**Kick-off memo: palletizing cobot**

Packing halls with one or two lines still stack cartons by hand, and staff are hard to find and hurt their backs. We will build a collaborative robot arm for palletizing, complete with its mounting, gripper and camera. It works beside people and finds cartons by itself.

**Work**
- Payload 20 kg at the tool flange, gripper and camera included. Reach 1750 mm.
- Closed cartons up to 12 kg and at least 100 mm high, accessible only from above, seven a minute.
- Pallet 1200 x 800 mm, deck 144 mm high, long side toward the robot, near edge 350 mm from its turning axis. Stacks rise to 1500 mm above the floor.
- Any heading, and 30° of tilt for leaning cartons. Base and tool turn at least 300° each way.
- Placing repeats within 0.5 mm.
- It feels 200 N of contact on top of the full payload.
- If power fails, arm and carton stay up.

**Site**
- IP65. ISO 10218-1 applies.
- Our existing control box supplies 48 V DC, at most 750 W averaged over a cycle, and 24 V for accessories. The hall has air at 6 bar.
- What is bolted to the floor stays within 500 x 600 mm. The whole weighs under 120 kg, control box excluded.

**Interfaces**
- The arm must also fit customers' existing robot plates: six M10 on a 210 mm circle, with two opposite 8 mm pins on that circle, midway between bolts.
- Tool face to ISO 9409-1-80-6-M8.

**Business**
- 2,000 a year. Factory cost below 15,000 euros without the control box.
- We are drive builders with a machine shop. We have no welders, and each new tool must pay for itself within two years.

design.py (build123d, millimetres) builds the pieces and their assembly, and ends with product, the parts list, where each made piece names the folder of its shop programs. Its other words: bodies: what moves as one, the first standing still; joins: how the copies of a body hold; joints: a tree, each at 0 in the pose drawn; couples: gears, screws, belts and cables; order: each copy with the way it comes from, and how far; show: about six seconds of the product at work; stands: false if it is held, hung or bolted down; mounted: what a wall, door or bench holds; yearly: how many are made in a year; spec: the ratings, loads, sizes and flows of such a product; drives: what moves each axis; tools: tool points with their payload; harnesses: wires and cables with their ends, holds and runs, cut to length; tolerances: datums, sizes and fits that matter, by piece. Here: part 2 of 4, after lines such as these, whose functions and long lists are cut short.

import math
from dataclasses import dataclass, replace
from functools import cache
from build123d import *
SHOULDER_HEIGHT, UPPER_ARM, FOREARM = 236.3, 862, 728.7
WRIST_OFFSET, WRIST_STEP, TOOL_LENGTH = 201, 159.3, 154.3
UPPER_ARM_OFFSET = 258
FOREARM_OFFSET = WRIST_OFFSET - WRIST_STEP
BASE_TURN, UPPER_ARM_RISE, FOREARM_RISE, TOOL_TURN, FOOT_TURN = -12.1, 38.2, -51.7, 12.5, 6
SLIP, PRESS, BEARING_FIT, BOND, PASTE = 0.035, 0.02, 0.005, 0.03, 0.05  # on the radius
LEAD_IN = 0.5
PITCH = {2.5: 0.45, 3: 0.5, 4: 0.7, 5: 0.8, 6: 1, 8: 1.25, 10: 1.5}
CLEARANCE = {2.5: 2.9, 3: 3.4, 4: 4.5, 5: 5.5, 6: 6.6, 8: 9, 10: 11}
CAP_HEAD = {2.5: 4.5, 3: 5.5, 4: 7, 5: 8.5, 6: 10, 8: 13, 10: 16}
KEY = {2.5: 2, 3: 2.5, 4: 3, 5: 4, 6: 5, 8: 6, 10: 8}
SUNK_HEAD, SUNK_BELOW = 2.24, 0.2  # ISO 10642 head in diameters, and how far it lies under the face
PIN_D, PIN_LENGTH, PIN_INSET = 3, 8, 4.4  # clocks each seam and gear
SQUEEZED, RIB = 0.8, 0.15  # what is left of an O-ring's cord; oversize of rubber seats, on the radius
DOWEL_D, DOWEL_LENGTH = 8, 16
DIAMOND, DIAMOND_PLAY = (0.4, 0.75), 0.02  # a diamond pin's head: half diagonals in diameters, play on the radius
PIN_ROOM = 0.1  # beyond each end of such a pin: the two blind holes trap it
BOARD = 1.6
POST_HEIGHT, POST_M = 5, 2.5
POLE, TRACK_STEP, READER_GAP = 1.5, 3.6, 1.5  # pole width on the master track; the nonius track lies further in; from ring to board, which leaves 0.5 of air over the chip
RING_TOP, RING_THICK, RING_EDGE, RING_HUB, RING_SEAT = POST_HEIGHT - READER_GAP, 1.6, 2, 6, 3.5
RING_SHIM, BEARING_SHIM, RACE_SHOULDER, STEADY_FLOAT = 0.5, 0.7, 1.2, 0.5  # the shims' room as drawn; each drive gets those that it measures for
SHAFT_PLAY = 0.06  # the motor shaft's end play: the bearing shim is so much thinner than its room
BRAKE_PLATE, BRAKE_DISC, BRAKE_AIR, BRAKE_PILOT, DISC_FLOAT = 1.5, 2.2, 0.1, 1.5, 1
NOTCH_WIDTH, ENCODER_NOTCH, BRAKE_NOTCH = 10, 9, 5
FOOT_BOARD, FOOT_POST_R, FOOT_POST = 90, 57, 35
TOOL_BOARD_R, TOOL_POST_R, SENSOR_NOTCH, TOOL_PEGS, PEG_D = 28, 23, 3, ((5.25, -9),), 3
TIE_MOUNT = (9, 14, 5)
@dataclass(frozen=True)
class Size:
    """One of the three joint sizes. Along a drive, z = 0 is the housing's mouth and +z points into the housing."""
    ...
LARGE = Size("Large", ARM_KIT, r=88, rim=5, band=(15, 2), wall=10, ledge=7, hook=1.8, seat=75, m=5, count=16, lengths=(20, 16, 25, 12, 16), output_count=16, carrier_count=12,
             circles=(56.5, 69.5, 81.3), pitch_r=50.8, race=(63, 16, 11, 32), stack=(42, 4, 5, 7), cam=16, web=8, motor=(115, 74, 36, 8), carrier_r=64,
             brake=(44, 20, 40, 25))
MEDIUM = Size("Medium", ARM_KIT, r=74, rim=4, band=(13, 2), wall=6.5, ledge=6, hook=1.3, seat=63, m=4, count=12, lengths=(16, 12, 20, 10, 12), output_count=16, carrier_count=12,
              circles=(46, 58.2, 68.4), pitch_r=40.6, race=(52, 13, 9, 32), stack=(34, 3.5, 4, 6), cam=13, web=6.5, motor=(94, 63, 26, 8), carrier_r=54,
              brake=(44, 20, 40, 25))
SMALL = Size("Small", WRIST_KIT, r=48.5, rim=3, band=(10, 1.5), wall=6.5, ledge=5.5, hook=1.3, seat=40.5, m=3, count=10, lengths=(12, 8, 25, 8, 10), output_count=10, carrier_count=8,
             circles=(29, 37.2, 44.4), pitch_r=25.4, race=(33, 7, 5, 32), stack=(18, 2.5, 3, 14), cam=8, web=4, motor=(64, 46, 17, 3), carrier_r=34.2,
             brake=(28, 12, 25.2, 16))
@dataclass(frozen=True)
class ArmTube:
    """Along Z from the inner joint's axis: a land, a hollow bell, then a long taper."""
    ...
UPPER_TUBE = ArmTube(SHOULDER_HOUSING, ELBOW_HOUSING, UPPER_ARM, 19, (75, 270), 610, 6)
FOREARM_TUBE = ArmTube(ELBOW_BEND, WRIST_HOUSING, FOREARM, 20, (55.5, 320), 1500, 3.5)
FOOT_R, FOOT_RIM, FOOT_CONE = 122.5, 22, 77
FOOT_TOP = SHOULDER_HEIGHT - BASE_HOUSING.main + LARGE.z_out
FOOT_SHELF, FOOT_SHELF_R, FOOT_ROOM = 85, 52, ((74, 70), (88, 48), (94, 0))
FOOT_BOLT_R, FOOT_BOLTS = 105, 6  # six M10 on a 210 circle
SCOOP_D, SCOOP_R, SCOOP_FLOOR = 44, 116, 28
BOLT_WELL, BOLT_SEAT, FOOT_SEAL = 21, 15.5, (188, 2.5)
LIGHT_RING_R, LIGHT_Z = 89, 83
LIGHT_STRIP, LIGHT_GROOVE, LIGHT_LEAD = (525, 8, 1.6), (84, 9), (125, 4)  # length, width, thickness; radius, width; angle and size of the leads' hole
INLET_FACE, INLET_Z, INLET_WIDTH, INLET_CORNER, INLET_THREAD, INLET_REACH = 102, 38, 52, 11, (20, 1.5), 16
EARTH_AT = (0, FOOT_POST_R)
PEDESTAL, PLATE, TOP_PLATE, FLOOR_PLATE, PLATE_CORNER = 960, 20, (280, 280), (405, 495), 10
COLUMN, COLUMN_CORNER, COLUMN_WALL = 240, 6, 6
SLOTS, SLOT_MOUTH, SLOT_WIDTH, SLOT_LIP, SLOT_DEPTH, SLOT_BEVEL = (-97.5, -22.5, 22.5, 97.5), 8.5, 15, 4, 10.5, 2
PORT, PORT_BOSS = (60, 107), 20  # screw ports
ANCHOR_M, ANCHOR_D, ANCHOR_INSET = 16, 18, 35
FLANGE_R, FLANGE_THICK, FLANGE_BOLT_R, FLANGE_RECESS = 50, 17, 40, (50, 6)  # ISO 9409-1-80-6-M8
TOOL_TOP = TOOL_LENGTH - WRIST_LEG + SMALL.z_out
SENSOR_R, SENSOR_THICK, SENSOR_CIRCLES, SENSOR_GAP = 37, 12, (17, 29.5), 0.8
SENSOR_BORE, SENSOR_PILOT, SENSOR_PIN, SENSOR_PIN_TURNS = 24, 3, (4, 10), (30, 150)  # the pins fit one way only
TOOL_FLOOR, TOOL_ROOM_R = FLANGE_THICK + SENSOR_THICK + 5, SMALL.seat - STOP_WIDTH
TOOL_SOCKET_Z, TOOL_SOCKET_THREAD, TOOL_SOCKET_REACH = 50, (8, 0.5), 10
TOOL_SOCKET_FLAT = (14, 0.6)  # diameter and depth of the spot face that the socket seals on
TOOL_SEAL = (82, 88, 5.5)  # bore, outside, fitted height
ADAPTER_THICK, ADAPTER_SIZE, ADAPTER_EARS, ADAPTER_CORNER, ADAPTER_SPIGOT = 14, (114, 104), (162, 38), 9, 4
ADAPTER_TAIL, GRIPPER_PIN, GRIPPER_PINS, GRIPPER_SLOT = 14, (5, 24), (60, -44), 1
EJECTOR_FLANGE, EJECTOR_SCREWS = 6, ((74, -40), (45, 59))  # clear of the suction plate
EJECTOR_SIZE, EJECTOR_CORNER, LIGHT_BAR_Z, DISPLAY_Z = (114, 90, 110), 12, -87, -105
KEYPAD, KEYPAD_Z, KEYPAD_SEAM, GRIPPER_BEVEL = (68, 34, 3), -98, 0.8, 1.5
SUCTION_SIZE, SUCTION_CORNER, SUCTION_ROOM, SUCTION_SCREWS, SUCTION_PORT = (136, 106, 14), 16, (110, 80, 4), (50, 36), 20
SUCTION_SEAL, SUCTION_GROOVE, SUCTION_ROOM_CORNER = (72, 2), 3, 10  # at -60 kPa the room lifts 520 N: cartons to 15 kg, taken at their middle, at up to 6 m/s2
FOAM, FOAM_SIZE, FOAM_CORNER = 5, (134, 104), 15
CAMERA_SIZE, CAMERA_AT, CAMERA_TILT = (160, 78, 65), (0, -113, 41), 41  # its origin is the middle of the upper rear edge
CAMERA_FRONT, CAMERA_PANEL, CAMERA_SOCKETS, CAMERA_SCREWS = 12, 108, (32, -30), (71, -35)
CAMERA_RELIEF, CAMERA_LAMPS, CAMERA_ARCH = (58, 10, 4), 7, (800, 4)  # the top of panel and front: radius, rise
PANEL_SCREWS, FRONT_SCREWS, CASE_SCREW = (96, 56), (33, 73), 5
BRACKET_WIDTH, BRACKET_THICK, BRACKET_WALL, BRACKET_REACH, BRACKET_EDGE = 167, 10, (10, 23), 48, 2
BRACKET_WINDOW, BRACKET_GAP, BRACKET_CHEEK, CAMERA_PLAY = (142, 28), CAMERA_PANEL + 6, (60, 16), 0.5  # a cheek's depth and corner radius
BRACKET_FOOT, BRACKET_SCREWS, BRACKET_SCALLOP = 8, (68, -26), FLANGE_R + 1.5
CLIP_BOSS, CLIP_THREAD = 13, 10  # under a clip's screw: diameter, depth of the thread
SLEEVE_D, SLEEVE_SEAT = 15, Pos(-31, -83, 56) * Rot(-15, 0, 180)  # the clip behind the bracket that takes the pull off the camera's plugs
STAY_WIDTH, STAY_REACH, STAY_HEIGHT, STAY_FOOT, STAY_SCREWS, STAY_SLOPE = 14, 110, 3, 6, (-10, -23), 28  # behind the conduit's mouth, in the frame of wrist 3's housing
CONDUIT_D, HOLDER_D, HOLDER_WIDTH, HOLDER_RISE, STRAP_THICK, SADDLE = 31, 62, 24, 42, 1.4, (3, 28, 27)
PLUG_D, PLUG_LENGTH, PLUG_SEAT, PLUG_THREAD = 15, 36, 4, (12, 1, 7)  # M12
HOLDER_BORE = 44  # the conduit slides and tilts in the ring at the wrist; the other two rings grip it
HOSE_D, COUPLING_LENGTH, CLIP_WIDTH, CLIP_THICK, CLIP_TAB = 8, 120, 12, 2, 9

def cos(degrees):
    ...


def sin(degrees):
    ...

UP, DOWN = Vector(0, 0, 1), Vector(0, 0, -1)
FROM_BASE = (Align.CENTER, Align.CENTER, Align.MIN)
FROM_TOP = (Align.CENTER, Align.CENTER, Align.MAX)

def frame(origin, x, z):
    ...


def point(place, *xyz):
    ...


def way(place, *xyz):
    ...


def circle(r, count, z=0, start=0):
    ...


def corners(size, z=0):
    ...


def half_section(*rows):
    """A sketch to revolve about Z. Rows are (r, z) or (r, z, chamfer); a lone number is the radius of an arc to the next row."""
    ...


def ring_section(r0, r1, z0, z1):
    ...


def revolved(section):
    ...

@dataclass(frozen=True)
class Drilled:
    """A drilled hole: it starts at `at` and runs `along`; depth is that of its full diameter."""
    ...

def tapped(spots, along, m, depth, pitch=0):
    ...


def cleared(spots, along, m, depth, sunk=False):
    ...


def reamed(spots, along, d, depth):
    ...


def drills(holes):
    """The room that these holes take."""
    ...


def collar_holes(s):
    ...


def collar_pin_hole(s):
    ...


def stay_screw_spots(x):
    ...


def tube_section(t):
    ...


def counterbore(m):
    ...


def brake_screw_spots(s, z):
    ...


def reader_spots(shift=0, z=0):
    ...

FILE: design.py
def make_stator(s):
    outside, bore, length, turns = s.motor
    depth = s.coil_r - bore / 2 - 1.5
    with BuildPart() as stator:
        revolve(ring_section(bore / 2, outside / 2, s.z_stator, s.z_stator + length), Axis.Z)
        with BuildSketch(Plane.XY.offset(s.z_stator - turns)):
            with PolarLocations(s.coil_r - depth / 2, 18):
                Rectangle(depth, bore / 6)
        extrude(amount=length + 2 * turns)
    return stator.part


def make_rotor(s):
    r = s.motor[1] / 2 - 0.6
    with BuildPart() as rotor:
        with BuildSketch(Plane.XY.offset(s.z_stator)):
            Circle(r)
            Circle(s.kit.seal[0] / 2, mode=Mode.SUBTRACT)
            with PolarLocations(r, 16):
                Rectangle(4, 1.2, mode=Mode.SUBTRACT)
        extrude(amount=s.motor[2])
    return rotor.part


def make_bearing_ring(bearing, inner):
    _, bore, outside, width = bearing
    middle, ball, z = (bore + outside) / 4, (outside - bore) / 7, width / 2
    if inner:
        land = middle - 0.6 * ball
        return revolved(half_section((bore / 2, 0), (land, 0), (land, z - ball), (middle, z - ball), (middle + ball, z), (middle, z + ball), (land, z + ball), (land, width), (bore / 2, width)))
    land, groove = middle + 0.3 * ball, 0.7 * ball + 0.05
    return revolved(half_section((land, 0), (outside / 2, 0), (outside / 2, width), (land, width), (land, z + groove), (land + groove, z), (land, z - groove)))


def shim_sizes(k):
    """Bore, outside and thickness: under the front bearing's outer ring, on the shaft's end, and on the steady bearing's inner ring."""
    outside, steady = k.bearing[2], k.steady[1]
    return {"bearing": (outside - 2 * RACE_SHOULDER - 0.6, outside - 0.2, BEARING_SHIM - SHAFT_PLAY), "motor ring": (k.shaft_bore, k.tail[0] - 0.2, RING_SHIM),
            "output ring": (steady, steady + 2, RING_SHIM)}


def brake_threads(s):
    return tapped(reader_spots(s.kit.reader, s.brake[1]), DOWN, POST_M, 5)


def make_brake_body(s):  # end plate with its pilot, sprung armature and coil body round the disc
    r, length, screws, _ = s.brake
    bore, neck, pilot, roof = s.kit.tail[0] / 2 + 3, s.kit.bearing[1] / 2 + 0.5, s.kit.bearing[2] / 2 - RACE_SHOULDER - SLIP, BRAKE_PLATE + BRAKE_DISC + 2 * BRAKE_AIR
    with BuildPart() as body:
        revolve(half_section((neck, -BRAKE_PILOT), (pilot, -BRAKE_PILOT, 0.3), (pilot, 0), (r, 0), (r, length, 0.3), (bore, length), (bore, roof), (screws - 2.5, roof),
                             (screws - 2.5, BRAKE_PLATE), (neck, BRAKE_PLATE)), Axis.Z)
        add(drills(cleared(brake_screw_spots(s, 0), UP, s.kit.m, length) + brake_threads(s)), mode=Mode.SUBTRACT)
    return body.part


def make_brake_disc(s):  # it floats on the shaft's flats, and slides off with the brake
    (bore, flats), z = s.kit.tail, BRAKE_PLATE + BRAKE_AIR
    with BuildPart() as disc:
        with Locations((0, 0, z)):
            Cylinder(s.brake[2] - 3, BRAKE_DISC, align=FROM_BASE)
            Cylinder(bore / 2 + 2.5, s.brake[1] - RING_HUB - DISC_FLOAT - z, align=FROM_BASE)
        with BuildSketch():
            Circle(bore / 2)
            Rectangle(flats, bore, mode=Mode.INTERSECT)
        extrude(amount=s.brake[1], mode=Mode.SUBTRACT)
    return disc.part


# Each code ring carries a master and a nonius track, which give the absolute angle to 19 bits in the wrist and 20 in the arm: 0.01 mm at full reach.
# The two rings face the two sides of the encoder board; from one to the other's reader, the field of such fine poles falls to under a thousandth.
def make_motor_encoder_ring(k):  # it stops on a shim on the shaft's end; the cable tube's steady bearing slides in it, and so takes no thrust
    seat, end, r, pocket, floor = k.tail[0] / 2, RING_SEAT + RING_SHIM - RING_HUB, k.track + RING_EDGE, k.steady[2] / 2 + BEARING_FIT, RING_TOP - k.steady[3] - STEADY_FLOAT
    return revolved(half_section((seat, -RING_HUB, 0.3), (seat + 2, -RING_HUB), (seat + 2, RING_TOP - RING_THICK), (r, RING_TOP - RING_THICK), (r, RING_TOP), (pocket, RING_TOP, 0.3),
                                 (pocket, floor), (k.shaft_bore / 2, floor), (k.shaft_bore / 2, end), (seat, end)))


def make_output_encoder_ring(k):  # its hub stops on a shim on that bearing's inner ring
    bore, r, hub, face = k.steady[1] / 2, k.track + RING_EDGE, RING_TOP + RING_SHIM, POST_HEIGHT + BOARD + READER_GAP
    return revolved(half_section((bore, hub, 0.3), (bore + 1, hub), (bore + 1, face), (r, face), (r, face + RING_THICK), (bore, face + RING_THICK)))


# ================================================================ foot
def foot_section():
    s, stop = LARGE, FOOT_TOP - LARGE.collar
    seal_r, seal_z = FOOT_SEAL[0] / 2 + FOOT_SEAL[1], SQUEEZED * FOOT_SEAL[1]
    return half_section(
        (FOOT_R, 0, 1), (FOOT_R, FOOT_RIM), (LIGHT_RING_R, FOOT_CONE), (s.neck, FOOT_CONE), (s.neck, FOOT_TOP, 0.3), (s.seat, FOOT_TOP, LEAD_IN), (s.seat, stop),
        (FOOT_SHELF_R, stop, LEAD_IN), (FOOT_SHELF_R, FOOT_SHELF, LEAD_IN), (FOOT_ROOM[0][0], FOOT_SHELF), *FOOT_ROOM[:-1],
        (FOOT_ROOM[-1][0], seal_z), (seal_r, seal_z), (seal_r, 0))


def foot_bolt_spots(z, turn=0):
    return circle(FOOT_BOLT_R, FOOT_BOLTS, z, turn)


def foot_dowel_spots(z, turn=0):
    return circle(FOOT_BOLT_R, 2, z, turn + 180 / FOOT_BOLTS)


def foot_post_spots(z):
    return circle(FOOT_POST_R, 4, z, 45)


AT_LIGHT_LEAD = Rot(0, 0, LIGHT_LEAD[0]) * frame((LIGHT_GROOVE[0], 0, LIGHT_Z - 1), UP, (-1, 0, 0))


def light_section(width, thick):
    return ring_section(LIGHT_GROOVE[0], LIGHT_GROOVE[0] + thick, LIGHT_Z - width / 2, LIGHT_Z + width / 2)


def foot_holes():
    seam, shelf = Pos(0, 0, FOOT_TOP), FOOT_TOP - LARGE.collar
    holes = [hole.placed(seam) for hole in collar_holes(LARGE) + collar_pin_hole(LARGE)]
    holes += cleared(foot_bolt_spots(0), UP, 10, BOLT_SEAT) + reamed(foot_dowel_spots(0), UP, DOWEL_D + 0.05, DOWEL_LENGTH / 2 + 2)
    holes += [Drilled(Vector(), UP, LIGHT_LEAD[1], LIGHT_GROOVE[0] - FOOT_ROOM[0][0] + 1).placed(AT_LIGHT_LEAD)]
    holes += tapped(foot_post_spots(shelf), DOWN, POST_M, 6) + tapped([Vector(*EARTH_AT, shelf)], DOWN, 4, 6)
    return holes + tapped([Vector(0, INLET_FACE, INLET_Z)], Vector(0, -1, 0), INLET_THREAD[0], 18, INLET_THREAD[1])


def make_foot():
    with BuildPart() as foot:
        revolve(foot_section(), Axis.Z)
        revolve(light_section(LIGHT_GROOVE[1], LIGHT_RING_R - LIGHT_GROOVE[0]), Axis.Z, mode=Mode.SUBTRACT)
        with BuildSketch(Plane.XY.offset(SCOOP_FLOOR)):
            with PolarLocations(SCOOP_R, FOOT_BOLTS):
                Circle(SCOOP_D / 2)
        extrude(amount=FOOT_CONE, mode=Mode.SUBTRACT)
        with Locations(foot_bolt_spots(BOLT_SEAT)):
            Cylinder(BOLT_WELL / 2, SCOOP_FLOOR, align=FROM_BASE, mode=Mode.SUBTRACT)
        with BuildSketch(Plane.XY.offset(FOOT_RIM + 1)):  # flat for the robot cable's socket
            with Locations((0, INLET_FACE + INLET_WIDTH / 2)):
                RectangleRounded(INLET_WIDTH, INLET_WIDTH, INLET_CORNER)
        extrude(amount=FOOT_CONE, mode=Mode.SUBTRACT)
        add(drills(foot_holes()), mode=Mode.SUBTRACT)
    return foot.part


def light_ring_section():
    height = FOOT_TOP - LARGE.collar - FOOT_CONE
    return half_section((LARGE.neck + 0.65, 0), (LIGHT_RING_R, 0), (LIGHT_RING_R - 0.3, height), (LARGE.neck + 0.5, height))


def make_light_ring():
    with BuildPart() as ring:
        revolve(light_ring_section(), Axis.Z)
    return ring.part


def make_light_strip():  # one unbroken line of light that shines outward into the ring; its leads leave its back
    length, width, thick = LIGHT_STRIP
    with BuildPart() as strip:
        revolve(Rot(0, 0, LIGHT_LEAD[0] - 3) * light_section(width, thick), Axis.Z, math.degrees(length / LIGHT_GROOVE[0]))
    return strip.part


def make_foot_board():
    with BuildPart() as board:
        with BuildSketch():
            RectangleRounded(FOOT_BOARD, FOOT_BOARD, 5)
            with Locations(foot_post_spots(0)):
                Circle(POST_M / 2 + 0.1, mode=Mode.SUBTRACT)
        extrude(amount=BOARD)
    return board.part


def make_panel_socket(thread, inside, d, length):
    """A round socket with a hexagon; its thread points to -Z."""
    with BuildPart() as socket:
        with BuildSketch():
            RegularPolygon(d / 2 + 0.5, 6, major_radius=False)
        extrude(amount=d / 6)
        Cylinder(d / 2, length, align=FROM_BASE)
        Cylinder(thread / 2, inside, align=FROM_TOP)
        with Locations((0, 0, length)):
            Cylinder(0.4 * d, length / 2, align=FROM_TOP, mode=Mode.SUBTRACT)
    return socket.part


# ================================================================ pedestal
def port_spots(z):
    return corners((2 * PORT[0], 2 * PORT[1]), z) + corners((2 * PORT[1], 2 * PORT[0]), z)


def column_section():
    half = COLUMN / 2
    slots = [Rot(0, 0, a) * Pos(x, half) for a in range(0, 360, 90) for x in SLOTS]
    ports = [Rot(0, 0, a) * Pos(x, PORT[1]) for a in range(0, 360, 90) for x in (-PORT[0], PORT[0])]
    hanging = (Align.CENTER, Align.MAX)
    with BuildSketch() as section:
        RectangleRounded(COLUMN, COLUMN, COLUMN_CORNER)
        Rectangle(COLUMN - 2 * COLUMN_WALL, COLUMN - 2 * COLUMN_WALL, mode=Mode.SUBTRACT)
        with Locations(slots):
            RectangleRounded(SLOT_WIDTH + 9, SLOT_DEPTH + 4.5, 3, align=hanging)
        with Locations(ports):
            Circle(PORT_BOSS / 2)
            Rectangle(PORT_BOSS, PORT_BOSS / 2, align=(Align.CENTER, Align.MIN))
        with Locations(corners((COLUMN - 21, COLUMN - 21))):
            Rectangle(12, 12)
        with Locations(slots):
            Rectangle(SLOT_MOUTH, SLOT_DEPTH, align=hanging, mode=Mode.SUBTRACT)
            Trapezoid(SLOT_MOUTH + 2 * SLOT_BEVEL, SLOT_BEVEL, 45, rotation=180, align=(Align.CENTER, Align.MIN), mode=Mode.SUBTRACT)
            with Locations((0, -SLOT_LIP)):
                Rectangle(SLOT_WIDTH, SLOT_DEPTH - SLOT_LIP, align=hanging, mode=Mode.SUBTRACT)
        with Locations(ports):
            Circle((10 - PITCH[10]) / 2, mode=Mode.SUBTRACT)
    return section.sketch


def column_holes():
    return tapped(port_spots(0), UP, 10, 25) + tapped(port_spots(PEDESTAL - 2 * PLATE), DOWN, 10, 25)


def make_column():
    with BuildPart() as column:
        extrude(column_section(), PEDESTAL - 2 * PLATE)
        add(drills(column_holes()), mode=Mode.SUBTRACT)
    return column.part


def pedestal_plate(size, holes):
    """Z = 0 is the face away from the column."""
    with BuildPart() as plate:
        with BuildSketch():
            RectangleRounded(*size, PLATE_CORNER)
        extrude(amount=-PLATE)
        with Locations(port_spots(0)):
            CounterBoreHole(CLEARANCE[10] / 2, counterbore(10)[0] / 2, counterbore(10)[1])
        add(drills(holes), mode=Mode.SUBTRACT)
    return plate.part


# The clips of conduit and air hose, on the top plate's left edge.
CLIP_SEATS = [frame((-TOP_PLATE[0] / 2, y, -PLATE / 2), (0, -cos(lean), sin(lean)), (-1, 0, 0)) for y, lean in ((124, 15), (30, 40))]  # for conduit and hose


def clip_thread(seat, depth=CLIP_THREAD):
    return [hole.placed(seat) for hole in tapped([Vector()], DOWN, 4, depth)]


def top_plate_holes():
    holes = [hole for seat in CLIP_SEATS for hole in clip_thread(seat)]
    return holes + tapped(foot_bolt_spots(0, FOOT_TURN), DOWN, 10, PLATE + 3) + reamed(foot_dowel_spots(0, FOOT_TURN), DOWN, DOWEL_D, DOWEL_LENGTH / 2 + 1)


def make_top_plate():
    return pedestal_plate(TOP_PLATE, top_plate_holes())


def anchor_spots():
    return corners([side - 2 * ANCHOR_INSET for side in FLOOR_PLATE])


def floor_plate_holes():
    return [Drilled(at, DOWN, ANCHOR_D, PLATE + 1) for at in anchor_spots()]


def make_floor_plate():
    return pedestal_plate(FLOOR_PLATE, floor_plate_holes())


def make_floor_anchor():
    with BuildPart() as anchor:
        Cylinder(ANCHOR_M / 2, 2 * PLATE, align=FROM_BASE)
        with BuildSketch(Plane.XY.offset(PLATE)):
            Circle(15)
        extrude(amount=3)
        with BuildSketch(Plane.XY.offset(PLATE + 3)):
            RegularPolygon(12, 6, major_radius=False)
        extrude(amount=13)
    return anchor.part


# ================================================================ tool flange
def sensor_spots(which, z):
    return circle(SENSOR_CIRCLES[which], 6, z)


def sensor_pin_spots(which, z):
    return [circle(SENSOR_CIRCLES[which], 1, z, turn)[0] for turn in SENSOR_PIN_TURNS]


def sensor_pin_holes(which, z, along, play=0):
    return reamed(sensor_pin_spots(which, z), along, SENSOR_PIN[0] + play, SENSOR_PIN[1] / 2 + PIN_ROOM)


def tool_post_spots(z):
    return circle(TOOL_POST_R, 4, z, 45)


SENSOR_LEAD = Vector(0, -SENSOR_CIRCLES[1], FLANGE_THICK + SENSOR_THICK)
AT_TOOL_SOCKET = frame((0, SMALL.r - TOOL_SOCKET_FLAT[1], TOOL_SOCKET_Z), (1, 0, 0), (0, 1, 0))


def tool_housing_section():
    s, stop, skirt, roof = SMALL, TOOL_TOP - SMALL.collar, FLANGE_THICK + SENSOR_GAP, FLANGE_THICK + SENSOR_THICK
    seal_r, seal_z, pilot = TOOL_SEAL[1] / 2, FLANGE_THICK + TOOL_SEAL[2], roof - SENSOR_PILOT
    return half_section(
        (seal_r, skirt, 0.3), (s.r, skirt, 0.3), (s.r, stop, 0.3), (s.neck, stop), (s.neck, TOOL_TOP, 0.3), (s.seat, TOOL_TOP, LEAD_IN), (s.seat, stop),
        (TOOL_ROOM_R, stop), (TOOL_ROOM_R, TOOL_FLOOR), (14, TOOL_FLOOR), (14, roof), (SENSOR_R, roof), (SENSOR_R, pilot, LEAD_IN), (SENSOR_R + 2, pilot),
        (SENSOR_R + 2, seal_z), (seal_r, seal_z))


def tool_housing_holes():
    holes = [hole.placed(Pos(0, 0, TOOL_TOP)) for hole in collar_holes(SMALL) + collar_pin_hole(SMALL)] + sensor_pin_holes(1, FLANGE_THICK + SENSOR_THICK, UP)
    holes += cleared(sensor_spots(1, TOOL_FLOOR), DOWN, 4, 5) + tapped(tool_post_spots(TOOL_FLOOR), DOWN, POST_M, 6) + [Drilled(SENSOR_LEAD, UP, 7.8, 6)]
    return holes + tapped([AT_TOOL_SOCKET.position], Vector(0, -1, 0), TOOL_SOCKET_THREAD[0], AT_TOOL_SOCKET.position.Y - TOOL_ROOM_R + 1.5, TOOL_SOCKET_THREAD[1])


def make_tool_housing():
    with BuildPart() as housing:
        revolve(tool_housing_section(), Axis.Z)
        with BuildSketch(Plane(AT_TOOL_SOCKET)):
            Circle(TOOL_SOCKET_FLAT[0] / 2)
        extrude(amount=2 * TOOL_SOCKET_FLAT[1], mode=Mode.SUBTRACT)
        add(drills(tool_housing_holes()), mode=Mode.SUBTRACT)
    return housing.part


def tool_flange_section():
    pilot, top = SENSOR_BORE / 2 - BOND / 2, FLANGE_THICK + SENSOR_PILOT
    return half_section((0, 0), (FLANGE_R, 0, 1), (FLANGE_R, FLANGE_THICK, 1), (pilot, FLANGE_THICK), (pilot, top, LEAD_IN), (0, top))


def flange_bolt_spots(z):
    return circle(FLANGE_BOLT_R, 6, z)


FLANGE_DOWEL = Vector(0, FLANGE_BOLT_R, 0)


def tool_flange_holes():
    return tapped(flange_bolt_spots(0), UP, 8, 12) + reamed([FLANGE_DOWEL], UP, DOWEL_D, DOWEL_LENGTH / 2 + 1)


def make_tool_flange():
    with BuildPart() as flange:
        revolve(tool_flange_section(), Axis.Z)
        Cylinder(FLANGE_RECESS[0] / 2, FLANGE_RECESS[1], align=FROM_BASE, mode=Mode.SUBTRACT)
        chamfer(flange.edges().filter_by(GeomType.CIRCLE).group_by(Axis.Z)[0].sort_by(SortBy.RADIUS)[0], LEAD_IN)
        add(drills(tool_flange_holes() + sensor_pin_holes(0, FLANGE_THICK, DOWN)), mode=Mode.SUBTRACT)
        with Locations([Plane(at, z_dir=DOWN) for at in sensor_spots(0, FLANGE_RECESS[1])]):
            CounterBoreHole(CLEARANCE[4] / 2, counterbore(4)[0] / 2, counterbore(4)[1])
    return flange.part


def sensor_threads():
    return tapped(sensor_spots(0, 0), UP, 4, 7) + tapped(sensor_spots(1, SENSOR_THICK), DOWN, 4, 8.2)


def make_force_sensor():  # a hub on four gauged spokes
    hub, rim = SENSOR_CIRCLES[0] + 4, SENSOR_CIRCLES[1] - 3.5
    with BuildPart() as sensor:
        revolve(ring_section(rim, SENSOR_R - BOND / 2, 1, SENSOR_THICK), Axis.Z)
        revolve(half_section((SENSOR_BORE / 2, 0, LEAD_IN), (hub, 0), (hub, SENSOR_THICK - 1), (SENSOR_BORE / 2, SENSOR_THICK - 1)), Axis.Z)
        with Locations((0, 0, SENSOR_THICK / 2)):
            with PolarLocations((hub + rim) / 2, 4, 45):
                Box(rim - hub + 1, 5, 6)
        add(drills(sensor_threads() + sensor_pin_holes(0, 0, UP, PRESS) + sensor_pin_holes(1, SENSOR_THICK, DOWN, PRESS)), mode=Mode.SUBTRACT)
    return sensor.part


def make_tool_seal():  # only its thin lip bridges the force sensor
    r0, r1, height = TOOL_SEAL[0] / 2, TOOL_SEAL[1] / 2, TOOL_SEAL[2]
    return revolved(half_section((r0, height), (r0, 2.5), (r1 - 0.9, -0.2), (r1 - 0.4, -0.2), (r0 + 0.7, 2.5), (r1 + RIB, 2.5), (r1 + RIB, height, 0.3)))


def make_tool_board(pegs=TOOL_PEGS):
    with BuildPart() as board:
        with BuildSketch():
            Circle(TOOL_BOARD_R)
            with Locations((0, -TOOL_BOARD_R)):
                RectangleRounded(NOTCH_WIDTH, 2 * SENSOR_NOTCH, 1.5, mode=Mode.SUBTRACT)
            with Locations(tool_post_spots(0)):
                Circle(POST_M / 2 + 0.1, mode=Mode.SUBTRACT)
            for peg in pegs:
                with Locations(peg):
                    Circle(PEG_D / 2, mode=Mode.SUBTRACT)
        extrude(amount=BOARD)
    return board.part


# ================================================================ gripper and camera
CAMERA = Pos(CAMERA_AT) * Rot(CAMERA_TILT, 0, 0)
EJECTOR_BOTTOM = -ADAPTER_THICK - EJECTOR_SIZE[2]
SUCTION_BOTTOM = EJECTOR_BOTTOM - SUCTION_SIZE[2]
AIR_INLET, EJECTOR_LEAD = Vector(-EJECTOR_SIZE[0] / 2 - 14, 0, -30), Vector(-EJECTOR_SIZE[0] / 2 - 10, 20, -24)


def pair(spot, z):
    return [Vector(side * spot[0], spot[1], z) for side in (-1, 1)]


def adapter_outline():
    with BuildSketch() as outline:
        with Locations((0, ADAPTER_TAIL / 2)):
            Rectangle(ADAPTER_SIZE[0], ADAPTER_SIZE[1] + ADAPTER_TAIL)
        with Locations((0, (ADAPTER_EARS[1] - ADAPTER_SIZE[1]) / 2)):
            Rectangle(*ADAPTER_EARS)
        fillet(outline.vertices(), ADAPTER_CORNER)
    return outline.sketch


def ejector_screw_spots(z):
    return [at for spot in EJECTOR_SCREWS for at in pair(spot, z)]


def gripper_pin_holes(z, along, depth, play=0):
    return reamed(pair(GRIPPER_PINS, z), along, GRIPPER_PIN[0] + play, depth + 1)


def adapter_holes():
    return (tapped(ejector_screw_spots(0) + pair(BRACKET_SCREWS, 0), DOWN, 5, ADAPTER_THICK + 2) + gripper_pin_holes(0, DOWN, ADAPTER_THICK)
            + reamed([FLANGE_DOWEL], DOWN, DOWEL_D, DOWEL_LENGTH / 2 + 1))


def make_gripper_adapter():  # mates ISO 9409-1-80-6-M8
    with BuildPart() as adapter:
        extrude(adapter_outline(), -ADAPTER_THICK)
        Cylinder(FLANGE_RECESS[0] / 2 - SLIP, ADAPTER_SPIGOT, align=FROM_BASE)
        chamfer(adapter.edges().sort_by(Axis.Z)[-1], LEAD_IN)
        with Locations([Plane(at, z_dir=DOWN) for at in flange_bolt_spots(-ADAPTER_THICK)]):
            CounterBoreHole(CLEARANCE[8] / 2, counterbore(8)[0] / 2, counterbore(8)[1])
        add(drills(adapter_holes()), mode=Mode.SUBTRACT)
    return adapter.part

def bracket_section():
    """A fork over the camera, cheeks beside it, a leaning wall, and a foot on the adapter."""
    (front, back), (cheek, corner) = BRACKET_WALL, BRACKET_CHEEK
    heel, slope = ADAPTER_EARS[1] - ADAPTER_SIZE[1] / 2, sin(CAMERA_TILT) / cos(CAMERA_TILT)
    hood = [tuple(point(CAMERA, 0, y, z))[1:] for y, z in ((front, -cheek), (-BRACKET_REACH, -cheek), (-BRACKET_REACH, BRACKET_THICK), (back, BRACKET_THICK))]
    (front_y, front_z), (back_y, back_z) = hood[0], hood[-1]
    with BuildSketch() as section:
        Polygon((front_y + slope * front_z, 0), (heel, 0), (heel, BRACKET_FOOT), (back_y + slope * (back_z - BRACKET_FOOT), BRACKET_FOOT), *hood[::-1], align=None)
        for at, radius in zip(hood[1:], (corner, 1.5 * BRACKET_EDGE, 1.5 * BRACKET_EDGE)):
            fillet(section.vertices().sort_by_distance(at)[0], radius)
    return section.sketch


def bracket_holes():
    holes = cleared(pair(BRACKET_SCREWS, 0), UP, 5, BRACKET_FOOT) + clip_thread(SLEEVE_SEAT)
    holes += [Drilled(at, UP, GRIPPER_PIN[0] + 0.2, BRACKET_FOOT + 1) for at in pair(GRIPPER_PINS, 0)]  # the camera is calibrated once the screws are tight
    return holes + [h.placed(CAMERA) for h in cleared(pair(CAMERA_SCREWS, BRACKET_THICK), DOWN, 5, BRACKET_THICK, sunk=True)]


def bracket_blank():
    with BuildPart() as bracket:
        extrude(Plane.YZ * bracket_section(), BRACKET_WIDTH / 2, both=True)
        fillet([edge for edge in bracket.faces().filter_by(Axis.X).edges() if edge.center().Z > 2 * BRACKET_FOOT], BRACKET_EDGE / 2)
        with BuildSketch(Plane(CAMERA)):  # the camera's room between the cheeks
            with Locations((0, BRACKET_WALL[0])):
                Rectangle(CAMERA_SIZE[0] + 2 * CAMERA_PLAY, CAMERA_SIZE[1], align=(Align.CENTER, Align.MAX))
        extrude(amount=-CAMERA_SIZE[2], mode=Mode.SUBTRACT)
        with BuildSketch(Plane(CAMERA)) as window:
            with Locations((0, BRACKET_WALL[0])):
                SlotOverall(*BRACKET_WINDOW, align=(Align.CENTER, Align.MAX))
            Rectangle(BRACKET_GAP, BRACKET_REACH + 1, align=(Align.CENTER, Align.MAX))
            fillet([v for v in window.vertices().group_by(Axis.Y)[1] if abs(abs(v.X) - BRACKET_GAP / 2) < 0.01], BRACKET_EDGE)
        extrude(amount=BRACKET_THICK, mode=Mode.SUBTRACT)
        Cylinder(BRACKET_SCALLOP, 2 * BRACKET_FOOT, align=FROM_BASE, mode=Mode.SUBTRACT)  # clears the tool flange
        with BuildSketch(Plane(SLEEVE_SEAT)) as pad:
            Rectangle(CLIP_BOSS, CLIP_BOSS)
        for along in (way(CAMERA, 0, -1, 0), way(SLEEVE_SEAT, *DOWN)):
            extrude(pad.sketch, 1.7 * CLIP_THREAD, dir=along)
    return bracket.part


def make_camera_bracket():
    with BuildPart() as bracket:
        add(bracket_blank())
        add(drills(bracket_holes()), mode=Mode.SUBTRACT)
    return bracket.part


def camera_threads():
    return tapped(pair(CAMERA_SCREWS, 0), DOWN, 5, 10)


def make_camera_body():
    width, depth, height = CAMERA_SIZE
    length = depth - CAMERA_FRONT
    with BuildPart() as body:
        with BuildSketch(Plane.XZ):
            with Locations((0, -height / 2)):
                RectangleRounded(width, height, 4)
            Rectangle(CAMERA_PANEL, 4, mode=Mode.SUBTRACT)
        extrude(amount=length)
        with Locations((0, 0, -height / 2 - 6)):  # cooling ribs
            with GridLocations(10, 0, 14, 1):
                Box(5, 16, height, mode=Mode.SUBTRACT)
        add(drills(camera_threads() + tapped(pair((CAMERA_SCREWS[0] - 6, 7 - length), 0), DOWN, 5, 8)), mode=Mode.SUBTRACT)
    return body.part


def camera_sockets(z):
    return pair(CAMERA_SOCKETS, z)


def arched(width, bottom):
    radius, rise = CAMERA_ARCH
    with BuildSketch() as section:
        with Locations((0, bottom)):
            Rectangle(width, 2 * rise - bottom, align=(Align.CENTER, Align.MIN))
        with Locations((0, rise - radius)):
            Circle(radius, mode=Mode.INTERSECT)
    return section.sketch


def case_screw_well():
    """The room over a screw of a bought unit's case; z = 0 is the top of its head."""
    with BuildPart() as well:
        Cylinder(CASE_SCREW / 2, CASE_SCREW, align=FROM_BASE)
        with BuildSketch():
            Circle(CASE_SCREW / 2)
            Circle(CASE_SCREW / 2 - 0.4, mode=Mode.SUBTRACT)
            RegularPolygon(CASE_SCREW / 5, 6)
        extrude(amount=-1)
    return well.part


def make_camera_panel():
    length, rise = CAMERA_SIZE[1] - CAMERA_FRONT, CAMERA_ARCH[1]
    well = case_screw_well()
    with BuildPart() as panel:
        extrude(Plane.XZ * arched(CAMERA_PANEL, -2), length)
        with Locations(camera_sockets(PLUG_SEAT)):
            Cylinder(8, PLUG_SEAT, align=FROM_TOP)
            Cylinder(PLUG_THREAD[0] / 2, PLUG_THREAD[2], align=FROM_BASE)
        with Locations(pair((CAMERA_LAMPS, 7 - length), rise) + pair((14, -8), rise)):  # status lamps
            Cylinder(2.5, 1.5)
        with Locations((0, -length / 2, 1.5)):
            with Locations(corners(PANEL_SCREWS)):
                add(well, mode=Mode.SUBTRACT)
    return panel.part


def make_camera_front():
    (width, depth, height), rise = CAMERA_SIZE, CAMERA_ARCH[1]
    well, outline = case_screw_well(), arched(width, -height)
    screws = [at for x in FRONT_SCREWS for at in pair((x, 1 - depth), -6)] + pair((FRONT_SCREWS[1], 1 - depth), 6 - height)
    with BuildPart() as front:
        with BuildSketch(Plane.XZ.offset(depth - CAMERA_FRONT)) as section:
            add(outline)
            fillet(section.vertices(), 4)
        extrude(amount=CAMERA_FRONT)
        chamfer(front.faces().sort_by(Axis.Y)[0].edges(), 2)
        with BuildSketch(Plane.XZ.offset(depth)):  # relief in the upper edge
            with Locations((0, rise + 0.1)):
                Trapezoid(*CAMERA_RELIEF[:2], 45, rotation=180, align=(Align.CENTER, Align.MIN))
        extrude(amount=-CAMERA_RELIEF[2], mode=Mode.SUBTRACT)
        with Locations(pair((CAMERA_LAMPS, CAMERA_FRONT - depth - 3), rise)):  # light guides of the status lamps
            Box(3, 6, 1)
        with BuildSketch(Plane.XZ.offset(depth)):  # lens window between two lamp windows
            with Locations((0, -height / 2)):
                SlotOverall(68, 34)
                with GridLocations(112, 0, 2, 1):
                    RectangleRounded(34, 32, 2)
        extrude(amount=-1.5, mode=Mode.SUBTRACT)
        with BuildSketch(Plane.XZ.offset(depth)):
            with Locations(pair((18, -height / 2), 0)):
                Circle(11)
        extrude(amount=-4, mode=Mode.SUBTRACT)
        with Locations([Plane(at, z_dir=(0, -1, 0)) for at in screws]):
            add(well, mode=Mode.SUBTRACT)
    return front.part


def make_round_plug():
    r, (thread, _, depth) = PLUG_D / 2, PLUG_THREAD
    return revolved(half_section((0, depth + 1), (thread / 2, depth + 1), (thread / 2, 0), (r, 0, 0.5), (r, 11, 0.5), (r - 1.5, 11), (r - 1.5, 12), (r, 12),
                                 (r, PLUG_LENGTH - 10), (r - 2, PLUG_LENGTH), (0, PLUG_LENGTH)))


def ejector_threads():
    return tapped(corners(SUCTION_SCREWS, EJECTOR_BOTTOM), UP, 5, 12)


def ejector_windows():
    with BuildSketch(Plane.XZ.offset(EJECTOR_SIZE[1] / 2)) as bar:
        with Locations((0, LIGHT_BAR_Z)):
            SlotOverall(61, 5)
    with BuildSketch(Plane.XZ.offset(EJECTOR_SIZE[1] / 2)) as display:
        with Locations((2, DISPLAY_Z)):
            RectangleRounded(29, 11, 1)
    return bar.sketch, display.sketch


def make_ejector_window(which):
    with BuildPart() as window:
        extrude(ejector_windows()[which], -1.5)
    return window.part


def make_ejector():
    width, depth, height = EJECTOR_SIZE
    with BuildPart() as ejector:
        with BuildSketch(Plane.XY.offset(EJECTOR_BOTTOM)):
            RectangleRounded(width, depth, EJECTOR_CORNER)
        extrude(amount=height)
        chamfer(ejector.faces().sort_by(Axis.Z)[0].edges(), GRIPPER_BEVEL)
        with BuildSketch(Plane.XZ.offset(depth / 2)):  # seam round the keypad
            with Locations((0, KEYPAD_Z)):
                RectangleRounded(*KEYPAD)
            offset(amount=-KEYPAD_SEAM, mode=Mode.SUBTRACT)
        extrude(amount=-KEYPAD_SEAM, mode=Mode.SUBTRACT)
        extrude(Pos(0, 0, -ADAPTER_THICK) * adapter_outline(), -EJECTOR_FLANGE)  # mounting flange
        add(drills(cleared(ejector_screw_spots(-ADAPTER_THICK), DOWN, 5, EJECTOR_FLANGE) + gripper_pin_holes(-ADAPTER_THICK, DOWN, EJECTOR_FLANGE, 2 * BOND)), mode=Mode.SUBTRACT)
        with BuildSketch(Plane.XY.offset(-ADAPTER_THICK)):  # one dowel sits in a hole and the other in a slot
            with Locations(GRIPPER_PINS):
                SlotCenterToCenter(GRIPPER_SLOT, GRIPPER_PIN[0] + 2 * BOND)
        extrude(amount=-EJECTOR_FLANGE, mode=Mode.SUBTRACT)
        for window in ejector_windows():
            extrude(window, -1.5, mode=Mode.SUBTRACT)
        with BuildSketch(Plane.XZ.offset(depth / 2)):  # keys and lamps
            with Locations((23, DISPLAY_Z - 1)):
                Circle(3.5)
            with Locations((23, DISPLAY_Z + 7), *((x, DISPLAY_Z + z) for x in (-17, -23) for z in (7, -1))):
                Circle(1.8)
        extrude(amount=0.8)
        with Locations(AIR_INLET + Vector(7, 0, -8)):  # elbow push-in fitting
            Box(28, 14, 16)
        with Locations(EJECTOR_LEAD + Vector(5, 0, -6)):  # cable outlet
            Box(22, 12, 12)
        with Locations([(width / 2, y, DISPLAY_Z + 8) for y in range(-18, 19, 6)]):  # silencer
            Box(4, 3, 24, mode=Mode.SUBTRACT)
        add(drills(ejector_threads() + [Drilled(UP * EJECTOR_BOTTOM, UP, SUCTION_PORT, 20)]), mode=Mode.SUBTRACT)
    return ejector.part


def suction_plate_holes():
    floor = SUCTION_SIZE[2] - SUCTION_ROOM[2]
    return cleared(corners(SUCTION_SCREWS, SUCTION_ROOM[2]), UP, 5, floor, sunk=True) + [Drilled(UP * SUCTION_ROOM[2], UP, SUCTION_PORT, floor + 1)]


def make_suction_plate():
    with BuildPart() as plate:
        with BuildSketch():
            RectangleRounded(*SUCTION_SIZE[:2], SUCTION_CORNER)
        extrude(amount=SUCTION_SIZE[2])
        chamfer(plate.faces().sort_by(Axis.Z)[-1].edges(), GRIPPER_BEVEL)
        with BuildSketch():  # vacuum room
            RectangleRounded(*SUCTION_ROOM[:2], SUCTION_ROOM_CORNER)
        extrude(amount=SUCTION_ROOM[2], mode=Mode.SUBTRACT)
        with BuildSketch(Plane.XY.offset(SUCTION_SIZE[2])):  # the O-ring goes round the port and the four screws
            Circle(SUCTION_SEAL[0] / 2 + SUCTION_GROOVE)
            Circle(SUCTION_SEAL[0] / 2, mode=Mode.SUBTRACT)
        extrude(amount=-SQUEEZED * SUCTION_SEAL[1], mode=Mode.SUBTRACT)
        add(drills(suction_plate_holes()), mode=Mode.SUBTRACT)
    return plate.part


def make_foam_pad():
    with BuildPart() as pad:
        with BuildSketch():
            RectangleRounded(*FOAM_SIZE, FOAM_CORNER)
            RectangleRounded(*SUCTION_ROOM[:2], SUCTION_ROOM_CORNER, mode=Mode.SUBTRACT)
        extrude(amount=FOAM)
    return pad.part


# ================================================================ conduit holders
def tube_radius(t, z):
    return max(hit.X for hit, _ in revolved(tube_section(t)).solid().find_intersection_points(Axis((0, 0.01, z), (1, 0, 0))))


@dataclass(frozen=True)
class Strap:
    tube: ArmTube
    z: float
    turn: float  # of its saddle about the tube
    width: float
    bore: float = CONDUIT_D  # of its ring
    skew: float = 0  # of its ring about the saddle
    r = property(cache(lambda s: tube_radius(s.tube, s.z - s.width / 2)))
    saddle = property(cache(lambda s: tube_radius(s.tube, s.z - SADDLE[2] / 2)))


UPPER_STRAP = Strap(UPPER_TUBE, 425, -60, 13, skew=33)
ELBOW_STRAP, WRIST_STRAP = Strap(FOREARM_TUBE, 238, 57, 20), Strap(FOREARM_TUBE, 552, 32, 20, HOLDER_BORE)


def make_strap(strap):
    with BuildPart() as band:
        with BuildSketch():
            for grow, mode in ((STRAP_THICK, Mode.ADD), (0, Mode.SUBTRACT)):
                r, corner = strap.r + grow, Vector(strap.saddle + SADDLE[0] + grow, SADDLE[1] / 2 + grow / 4)
                leave = math.degrees(math.atan2(corner.Y, corner.X) + math.acos(r / corner.length))
                Circle(r, mode=mode)
                Polygon((0, 0), (r * cos(leave), -r * sin(leave)), (corner.X, -corner.Y), (corner.X, corner.Y), (r * cos(leave), r * sin(leave)), align=None, mode=mode)
        extrude(amount=strap.width / 2, both=True)
        revolve(Rot(0, 0, 166) * ring_section(strap.r + 1, strap.r + STRAP_THICK + 1.2, -strap.width / 2 - 3, strap.width / 2 + 3), Axis.Z, 28)  # buckle
    return band.part


def make_conduit_holder(strap):
    with BuildPart() as ring:
        Cylinder(HOLDER_D / 2, HOLDER_WIDTH)
        chamfer(ring.edges().filter_by(GeomType.CIRCLE), 1.5)
        with Locations([(0, -HOLDER_D / 2, z) for z in (-8, 0, 8)]):  # hinge
            Cylinder(5, 6)
        with Locations((0, -HOLDER_D / 2, 0), (0, (HOLDER_D + HOLDER_BORE) / 4, 0)):  # pins of hinge and latch
            Cylinder(1.5, HOLDER_WIDTH + 1)
        with PolarLocations(HOLDER_D / 2, 3, -45, 135):
            Box(6, 5, 8, mode=Mode.SUBTRACT)
    with BuildPart() as holder:
        Box(HOLDER_RISE, *SADDLE[1:], align=(Align.MAX, Align.CENTER, Align.CENTER))
        with Locations((SADDLE[0] - HOLDER_RISE, 0, 0)):  # eye for the strap
            Box(STRAP_THICK + 0.2, HOLDER_D, SADDLE[2] - 6, align=(Align.MIN, Align.CENTER, Align.CENTER), mode=Mode.SUBTRACT)
        with Locations(Rot(strap.skew, 0, 0)):
            add(ring.part)
            Cylinder(strap.bore / 2, HOLDER_D, mode=Mode.SUBTRACT)
    return holder.part


STAY_SEAT = frame((STAY_REACH, STAY_WIDTH / 2, STAY_HEIGHT), (sin(STAY_SLOPE), 0, -cos(STAY_SLOPE)), (0, 1, 0))


def stay_blank():
    """It holds the conduit's mouth on wrist 2's axis, so that the loop before it swings round the tool and does not wind up"""
    top, bottom, foot = STAY_HEIGHT + CLIP_BOSS / 2, STAY_SCREWS[1] - STAY_FOOT, SMALL.r + STAY_FOOT
    with BuildPart() as stay:
        with BuildSketch(Plane.XZ) as outline:
            SlotCenterPoint((STAY_REACH / 2 + STAY_FOOT, STAY_HEIGHT), (STAY_REACH, STAY_HEIGHT), CLIP_BOSS)
            with Locations((0, bottom)):
                Rectangle(foot, top - bottom, align=Align.MIN)
            fillet([v for v in outline.vertices() if abs(v.X - foot) < 0.01 and v.Y < STAY_HEIGHT], BRACKET_EDGE)
        extrude(amount=STAY_WIDTH / 2, both=True)
        Cylinder(SMALL.r, 2 * STAY_REACH, mode=Mode.SUBTRACT)
    return stay.part


def stay_holes():
    return cleared(stay_screw_spots(SMALL.r + STAY_FOOT), Vector(-1, 0, 0), 4, STAY_FOOT) + clip_thread(STAY_SEAT, STAY_WIDTH + 2)


def make_conduit_stay():
    with BuildPart() as stay:
        add(stay_blank())
        add(drills(stay_holes()), mode=Mode.SUBTRACT)
    return stay.part


def make_holder_latch():
    with BuildPart() as latch:
        with Locations((0, HOLDER_D / 2, 0)):
            Box(20, 9, HOLDER_WIDTH - 8)
        Cylinder(HOLDER_D / 2, HOLDER_WIDTH, mode=Mode.SUBTRACT)
    return latch.part


def make_p_clip(d):  # its screw hole is the origin, its eye lies along Y
    r = d / 2 + CLIP_THICK
    with BuildPart() as clip:
        with BuildSketch(Plane.XZ):
            with Locations((r + CLIP_TAB, 0)):
                Rectangle(r + CLIP_TAB + CLIP_WIDTH / 2, CLIP_THICK, align=(Align.MAX, Align.MIN))
            with Locations((r + CLIP_TAB, r)):
                Circle(r)
                Circle(d / 2, mode=Mode.SUBTRACT)
        extrude(amount=CLIP_WIDTH / 2, both=True)
        Hole(CLEARANCE[4] / 2)
    return clip.part


def make_air_coupling():
    with BuildPart() as coupling:
        revolve(half_section((0, 0), (7, 0, 1), (7, -12), (9, -12), (9, -32), (12, -32, 1), (12, -56, 1), (10.5, -56), (10.5, -60), (11.5, -60), (11.5, -92), (9, -92),
                             (9, -COUPLING_LENGTH, 1), (0, -COUPLING_LENGTH)), Axis.Z)
        for z, across in ((-14, 19), (-78, 24)):
            with BuildSketch(Plane.XY.offset(z)):
                RegularPolygon(across / 2, 6, major_radius=False)
            extrude(amount=-10)
        Hole(3)
        Hole(HOSE_D / 2 - PRESS, 14)
    return coupling.part


def clip_eye(seat, d):
    r = d / 2 + CLIP_THICK
    return seat * Pos(r + CLIP_TAB, 0, r) * Rot(-90, 0, 0)


HOSE_EYE, COUPLING, HOSE_TAIL = clip_eye(CLIP_SEATS[1], HOSE_D), Pos(-168, -30, -42) * Rot(0, 19, 0), 30


def make_hose_tail():  # from the top plate's face
    with BuildPart() as tail:
        with BuildLine() as path:
            upper, lower = Line(point(HOSE_EYE, 0, 0, HOSE_TAIL), point(HOSE_EYE, 0, 0, -CLIP_WIDTH)), Line(point(COUPLING, 0, 0, 1), point(COUPLING, 0, 0, -13))
            Spline(upper @ 1, lower @ 0, tangents=(upper % 1, lower % 0))
        with BuildSketch(Plane(HOSE_EYE).offset(HOSE_TAIL)):
            Circle(HOSE_D / 2)
            Circle(3, mode=Mode.SUBTRACT)
        sweep(path=path.wire())
    return tail.part


# ================================================================ standard parts
def make_screw(m, length, sunk=False):
    head = SUNK_HEAD * m / 2 if sunk else CAP_HEAD[m] / 2
    top = 0 if sunk else m
    rows = [(m / 2, m / 2 - head), (head, 0)] if sunk else [(m / 2, 0), (head, 0), (head, top, m / 10)]
    with BuildPart() as screw:
        revolve(half_section((0, -length), (m / 2, -length, m / 10), *rows, (0, top)), Axis.Z)
        with BuildSketch(Plane.XY.offset(top)):
            RegularPolygon(KEY[m] * (0.4 if sunk else 0.5), 6, major_radius=False)
        extrude(amount=-0.45 * m, mode=Mode.SUBTRACT)
    return screw.part


def make_set_screw(m, length):
    with BuildPart() as screw:
        revolve(half_section((0, -length), (m / 2, -length, 0.12 * m), (m / 2, 0), (0, 0)), Axis.Z)
        with BuildSketch():
            RegularPolygon(m / 4, 6, major_radius=False)
        extrude(amount=-m / 2, mode=Mode.SUBTRACT)
    return screw.part


def make_standoff(m, height):
    with BuildPart() as standoff:
        with BuildSketch():
            RegularPolygon(0.8 * m, 6, major_radius=False)
        extrude(amount=height)
        Cylinder(m / 2, 1.6 * m, align=FROM_TOP)
        with Locations((0, 0, height)):
            Cylinder(m / 2, min(height - 0.8, 7), align=FROM_TOP, mode=Mode.SUBTRACT)
    return standoff.part


def make_pin(d, length):
    return revolved(half_section((0, 0), (d / 2 + BEARING_FIT, 0, d / 10), (d / 2 + BEARING_FIT, length, d / 10), (0, length)))


def make_diamond_pin(d, length):  # its upper half is the head, which bears on two lands at +Y and -Y
    with BuildPart() as pin:
        with BuildSketch():
            Circle(d / 2 - DIAMOND_PLAY)
            Polygon(*((x * d, y * d) for side in (1, -1) for x, y in ((side * DIAMOND[0], 0), (0, side * DIAMOND[1]))), align=None, mode=Mode.INTERSECT)
        extrude(amount=length)
        Cylinder(d, length / 2 - LEAD_IN, align=FROM_BASE)
        add(make_pin(d, length), mode=Mode.INTERSECT)
    return pin.part


def make_spring_pin():
    with BuildPart() as pin:
        revolve(half_section((PIN_D / 2 - 0.6, 0), (PIN_D / 2 + 2 * PRESS, 0, 0.3), (PIN_D / 2 + 2 * PRESS, PIN_LENGTH, 0.3), (PIN_D / 2 - 0.6, PIN_LENGTH)), Axis.Z, 345)
    return pin.part


def make_tie_mount(s):  # its adhesive pad lies to the tube's bore
    with BuildPart() as mount:
        with Locations((0, 0, TIE_MOUNT[2])):
            Box(*TIE_MOUNT[:2], TIE_MOUNT[2] + 1, align=FROM_TOP)
        with Locations((0, 0, s.spigot_bore)):
            Cylinder(s.spigot_bore, 2 * TIE_MOUNT[0], rotation=(0, -90, 0), mode=Mode.INTERSECT)
        with Locations((0, 0, TIE_MOUNT[2] / 2)):
            Box(4, TIE_MOUNT[1], 1.6, mode=Mode.SUBTRACT)
    return mount.part


def make_washer(bore, outside, thick):
    return revolved(ring_section(bore / 2, outside / 2, 0, thick))


def make_o_ring(bore, cord):
    with BuildPart() as ring:
        Torus((bore + cord) / 2, cord / 2)
    return ring.part


# ================================================================ where the links stand
SIDE = Vector(cos(BASE_TURN), sin(BASE_TURN), 0)
AHEAD = SIDE.cross(UP)
ALONG_UPPER, ALONG_FORE = (AHEAD * cos(rise) + UP * sin(rise) for rise in (UPPER_ARM_RISE, FOREARM_RISE))
AT_TOP = Pos(0, 0, PEDESTAL)
AT_FOOT = AT_TOP * Rot(0, 0, FOOT_TURN)
AT_BASE = frame(UP * (PEDESTAL + SHOULDER_HEIGHT), SIDE, UP)
AT_SHOULDER = frame(AT_BASE.position + SIDE * UPPER_ARM_OFFSET, ALONG_UPPER, SIDE)
AT_UPPER = frame(AT_SHOULDER.position, -SIDE, ALONG_UPPER)
AT_ELBOW = frame(AT_SHOULDER.position + ALONG_UPPER * UPPER_ARM, -ALONG_UPPER, SIDE)
AT_BEND = frame(AT_ELBOW.position - SIDE * (UPPER_ARM_OFFSET - FOREARM_OFFSET), ALONG_FORE, -SIDE)
AT_FORE = frame(AT_BEND.position, SIDE, ALONG_FORE)
AT_WRIST_1 = frame(AT_BEND.position + ALONG_FORE * FOREARM, -ALONG_FORE, -SIDE)
AT_WRIST_2 = frame(AT_WRIST_1.position + SIDE * WRIST_STEP, -SIDE, -AHEAD)
AT_WRIST_3 = frame(AT_WRIST_2.position + AHEAD * WRIST_STEP, -AHEAD, UP)
AT_TOOL = Pos(AT_WRIST_3.position + DOWN * TOOL_LENGTH) * Rot(0, 0, TOOL_TURN)
AT_CAMERA = AT_TOOL * CAMERA
FLIP = Rot(180, 0, 0)

# ================================================================ the list of pieces
# The foundry treats the castings to T6
CAST, WROUGHT, EXTRUDED = "aluminium A356", "aluminium 6061-T6", "aluminium 6063-T6"
GREY, BLUE, BRIGHT, BLACK = "#85868a paint", "#9cc6e8 plastic", "aluminium", "#17181b plastic"
PIECES, PLACES, JOINS, JOINTS, COUPLES, DRIVES = {}, {}, [], [], [], []
BODIES = {"pedestal": []}


def made(name, material, finish, **more):
    PIECES[name] = {"folder": name.lower().replace(" ", "_"), "material": material, "finish": finish, **more}
    return name


def bought(name, what, finish=None, grams=None, material=None, **more):
    PIECES[name] = {"bought": what, **{k: v for k, v in dict(finish=finish, grams=grams, material=material).items() if v}, **more}
    return name


def inside_threads(holes):
    return [{"male": False, "d": h.tap, "pitch": h.pitch, "from": h.at, "to": h.at + h.along * h.tap_depth} for h in holes]


def outside_thread(d, pitch, length):
    return [{"male": True, "d": d, "pitch": pitch, "from": (0, 0, 0), "to": (0, 0, -length)}]


def plug_threads(spots):
    return inside_threads(tapped(spots, UP, PLUG_THREAD[0], PLUG_THREAD[2], PLUG_THREAD[1]))


def screw(m, length, sunk=False):
    return bought(f"{'Sunk' if sunk else 'Cap'} screw M{m}x{length}", f"{'ISO10642' if sunk else 'ISO4762'} M{m}x{length}", "zinc steel")


def standoff(m, height):
    threads = outside_thread(m, PITCH[m], 1.6 * m) + inside_threads(tapped([UP * height], DOWN, m, min(height - 0.8, 7)))
    return bought(f"Standoff M{m}x{height:g}", f"hexagon spacer, male-female, M{m} x {height:g}", "nickel", material="brass", threads=threads)


def o_ring(name, size):
    return bought(name, "ORING %gx%g" % size)


PIN = bought("Clocking pin", f"slotted spring pin ISO 8752, {PIN_D} x {PIN_LENGTH}", "blackened steel", material="spring steel")
DOWEL = bought("Dowel", f"ISO2338 {DOWEL_D}x{DOWEL_LENGTH}")


def place(piece, body, where):
    """Adds a copy of a piece to a body, and gives its name."""
    PLACES.setdefault(piece, []).append(where)
    BODIES.setdefault(body, []).append(name := f"{piece}-{len(PLACES[piece])}")
    return name


class Bench:
    """The steps that build one sub-assembly; its pieces are placed in the frame `at`."""

    def __init__(self, name, body, at=Location()):
        self.name, self.body, self.at, self.steps = name, body, at, []

    def step(self, copies, come, travel):
        self.steps.append({"put": copies, "from": come, "travel": travel} if self.steps else {"put": copies})
        return copies

    def put(self, piece, where=Location(), come=UP, travel=60, body=None, join=()):
        where = self.at * where
        name = self.step([place(piece, body or self.body, where)], way(where, *come), travel)[0]
        if join:
            JOINS.append([name, *join])
        return name

    def insert(self, piece, spots, out, where=Location(), body=None, join=(), travel=30):
        """Screws, pins or spacers whose +Z points `out`."""
        where = self.at * where
        names = self.step([place(piece, body or self.body, where * Plane(at, z_dir=out).location) for at in spots], way(where, *out), travel)
        JOINS.extend([name, *join] for name in names if join)
        return names

    def take(self, other, come, travel):
        self.steps.append({"group": other.name, "steps": other.steps})
        self.step(["@" + other.name], come, travel)

    def wrap(self, piece, where, body, how):
        self.steps.append({"put": [name := place(piece, body, self.at * where)], "in_place": how})
        return name


@dataclass
class Drive:
    """A drive cartridge as built: the copies that other pieces and the wiring meet."""
    size: Size
    bench: Bench
    board: str
    reader: str
    stator: str
    brake: str
    posts: list  # on the board and on the output flange: the copy, and the place of its tie


# Gear size, rated and peak torque, speed; motor; grams of outer ring, output ring, rollers, flexspline, wave generator, stator and rotor.
# "Rated" is the gear's figure for running at 2000 rpm without end; stretched out level with the full payload, shoulder, elbow and wrist 1 lie between it and the peak.
# With 20 kg in all, the motors hold that pose within their rated torque. In motion the controller keeps each cycle's cubic mean under the gears' 484, 281 and 64 Nm.
RATIO = 100
RATINGS = {LARGE: (40, 345, 738, 120, "48 V 7.0 Nm rated 16 Nm peak", (2150, 950, 260, 330, 720, 1650, 550)),
           MEDIUM: (32, 178, 433, 150, "48 V 3.0 Nm rated 8 Nm peak", (1350, 620, 140, 220, 350, 850, 200)),
           SMALL: (20, 52, 107, 210, "48 V 0.85 Nm rated 2.4 Nm peak, wound for 6 A and 3500 rpm", (310, 150, 25, 55, 95, 225, 140))}
# Each brake holds 1.2 times weight and payload or more without the gear's friction. Closing at speed, after a fault, it slips at 1290, 570 or 160 Nm
# with that friction, under the gears' momentary limits of 1400, 841 and 191 Nm. Grams of body and disc.
BRAKES = {LARGE: ("48 V 14 W 9 Nm", 700, 90), MEDIUM: ("48 V 8 W 4 Nm", 700, 90), SMALL: ("48 V 5 W 1.1 Nm", 170, 25)}
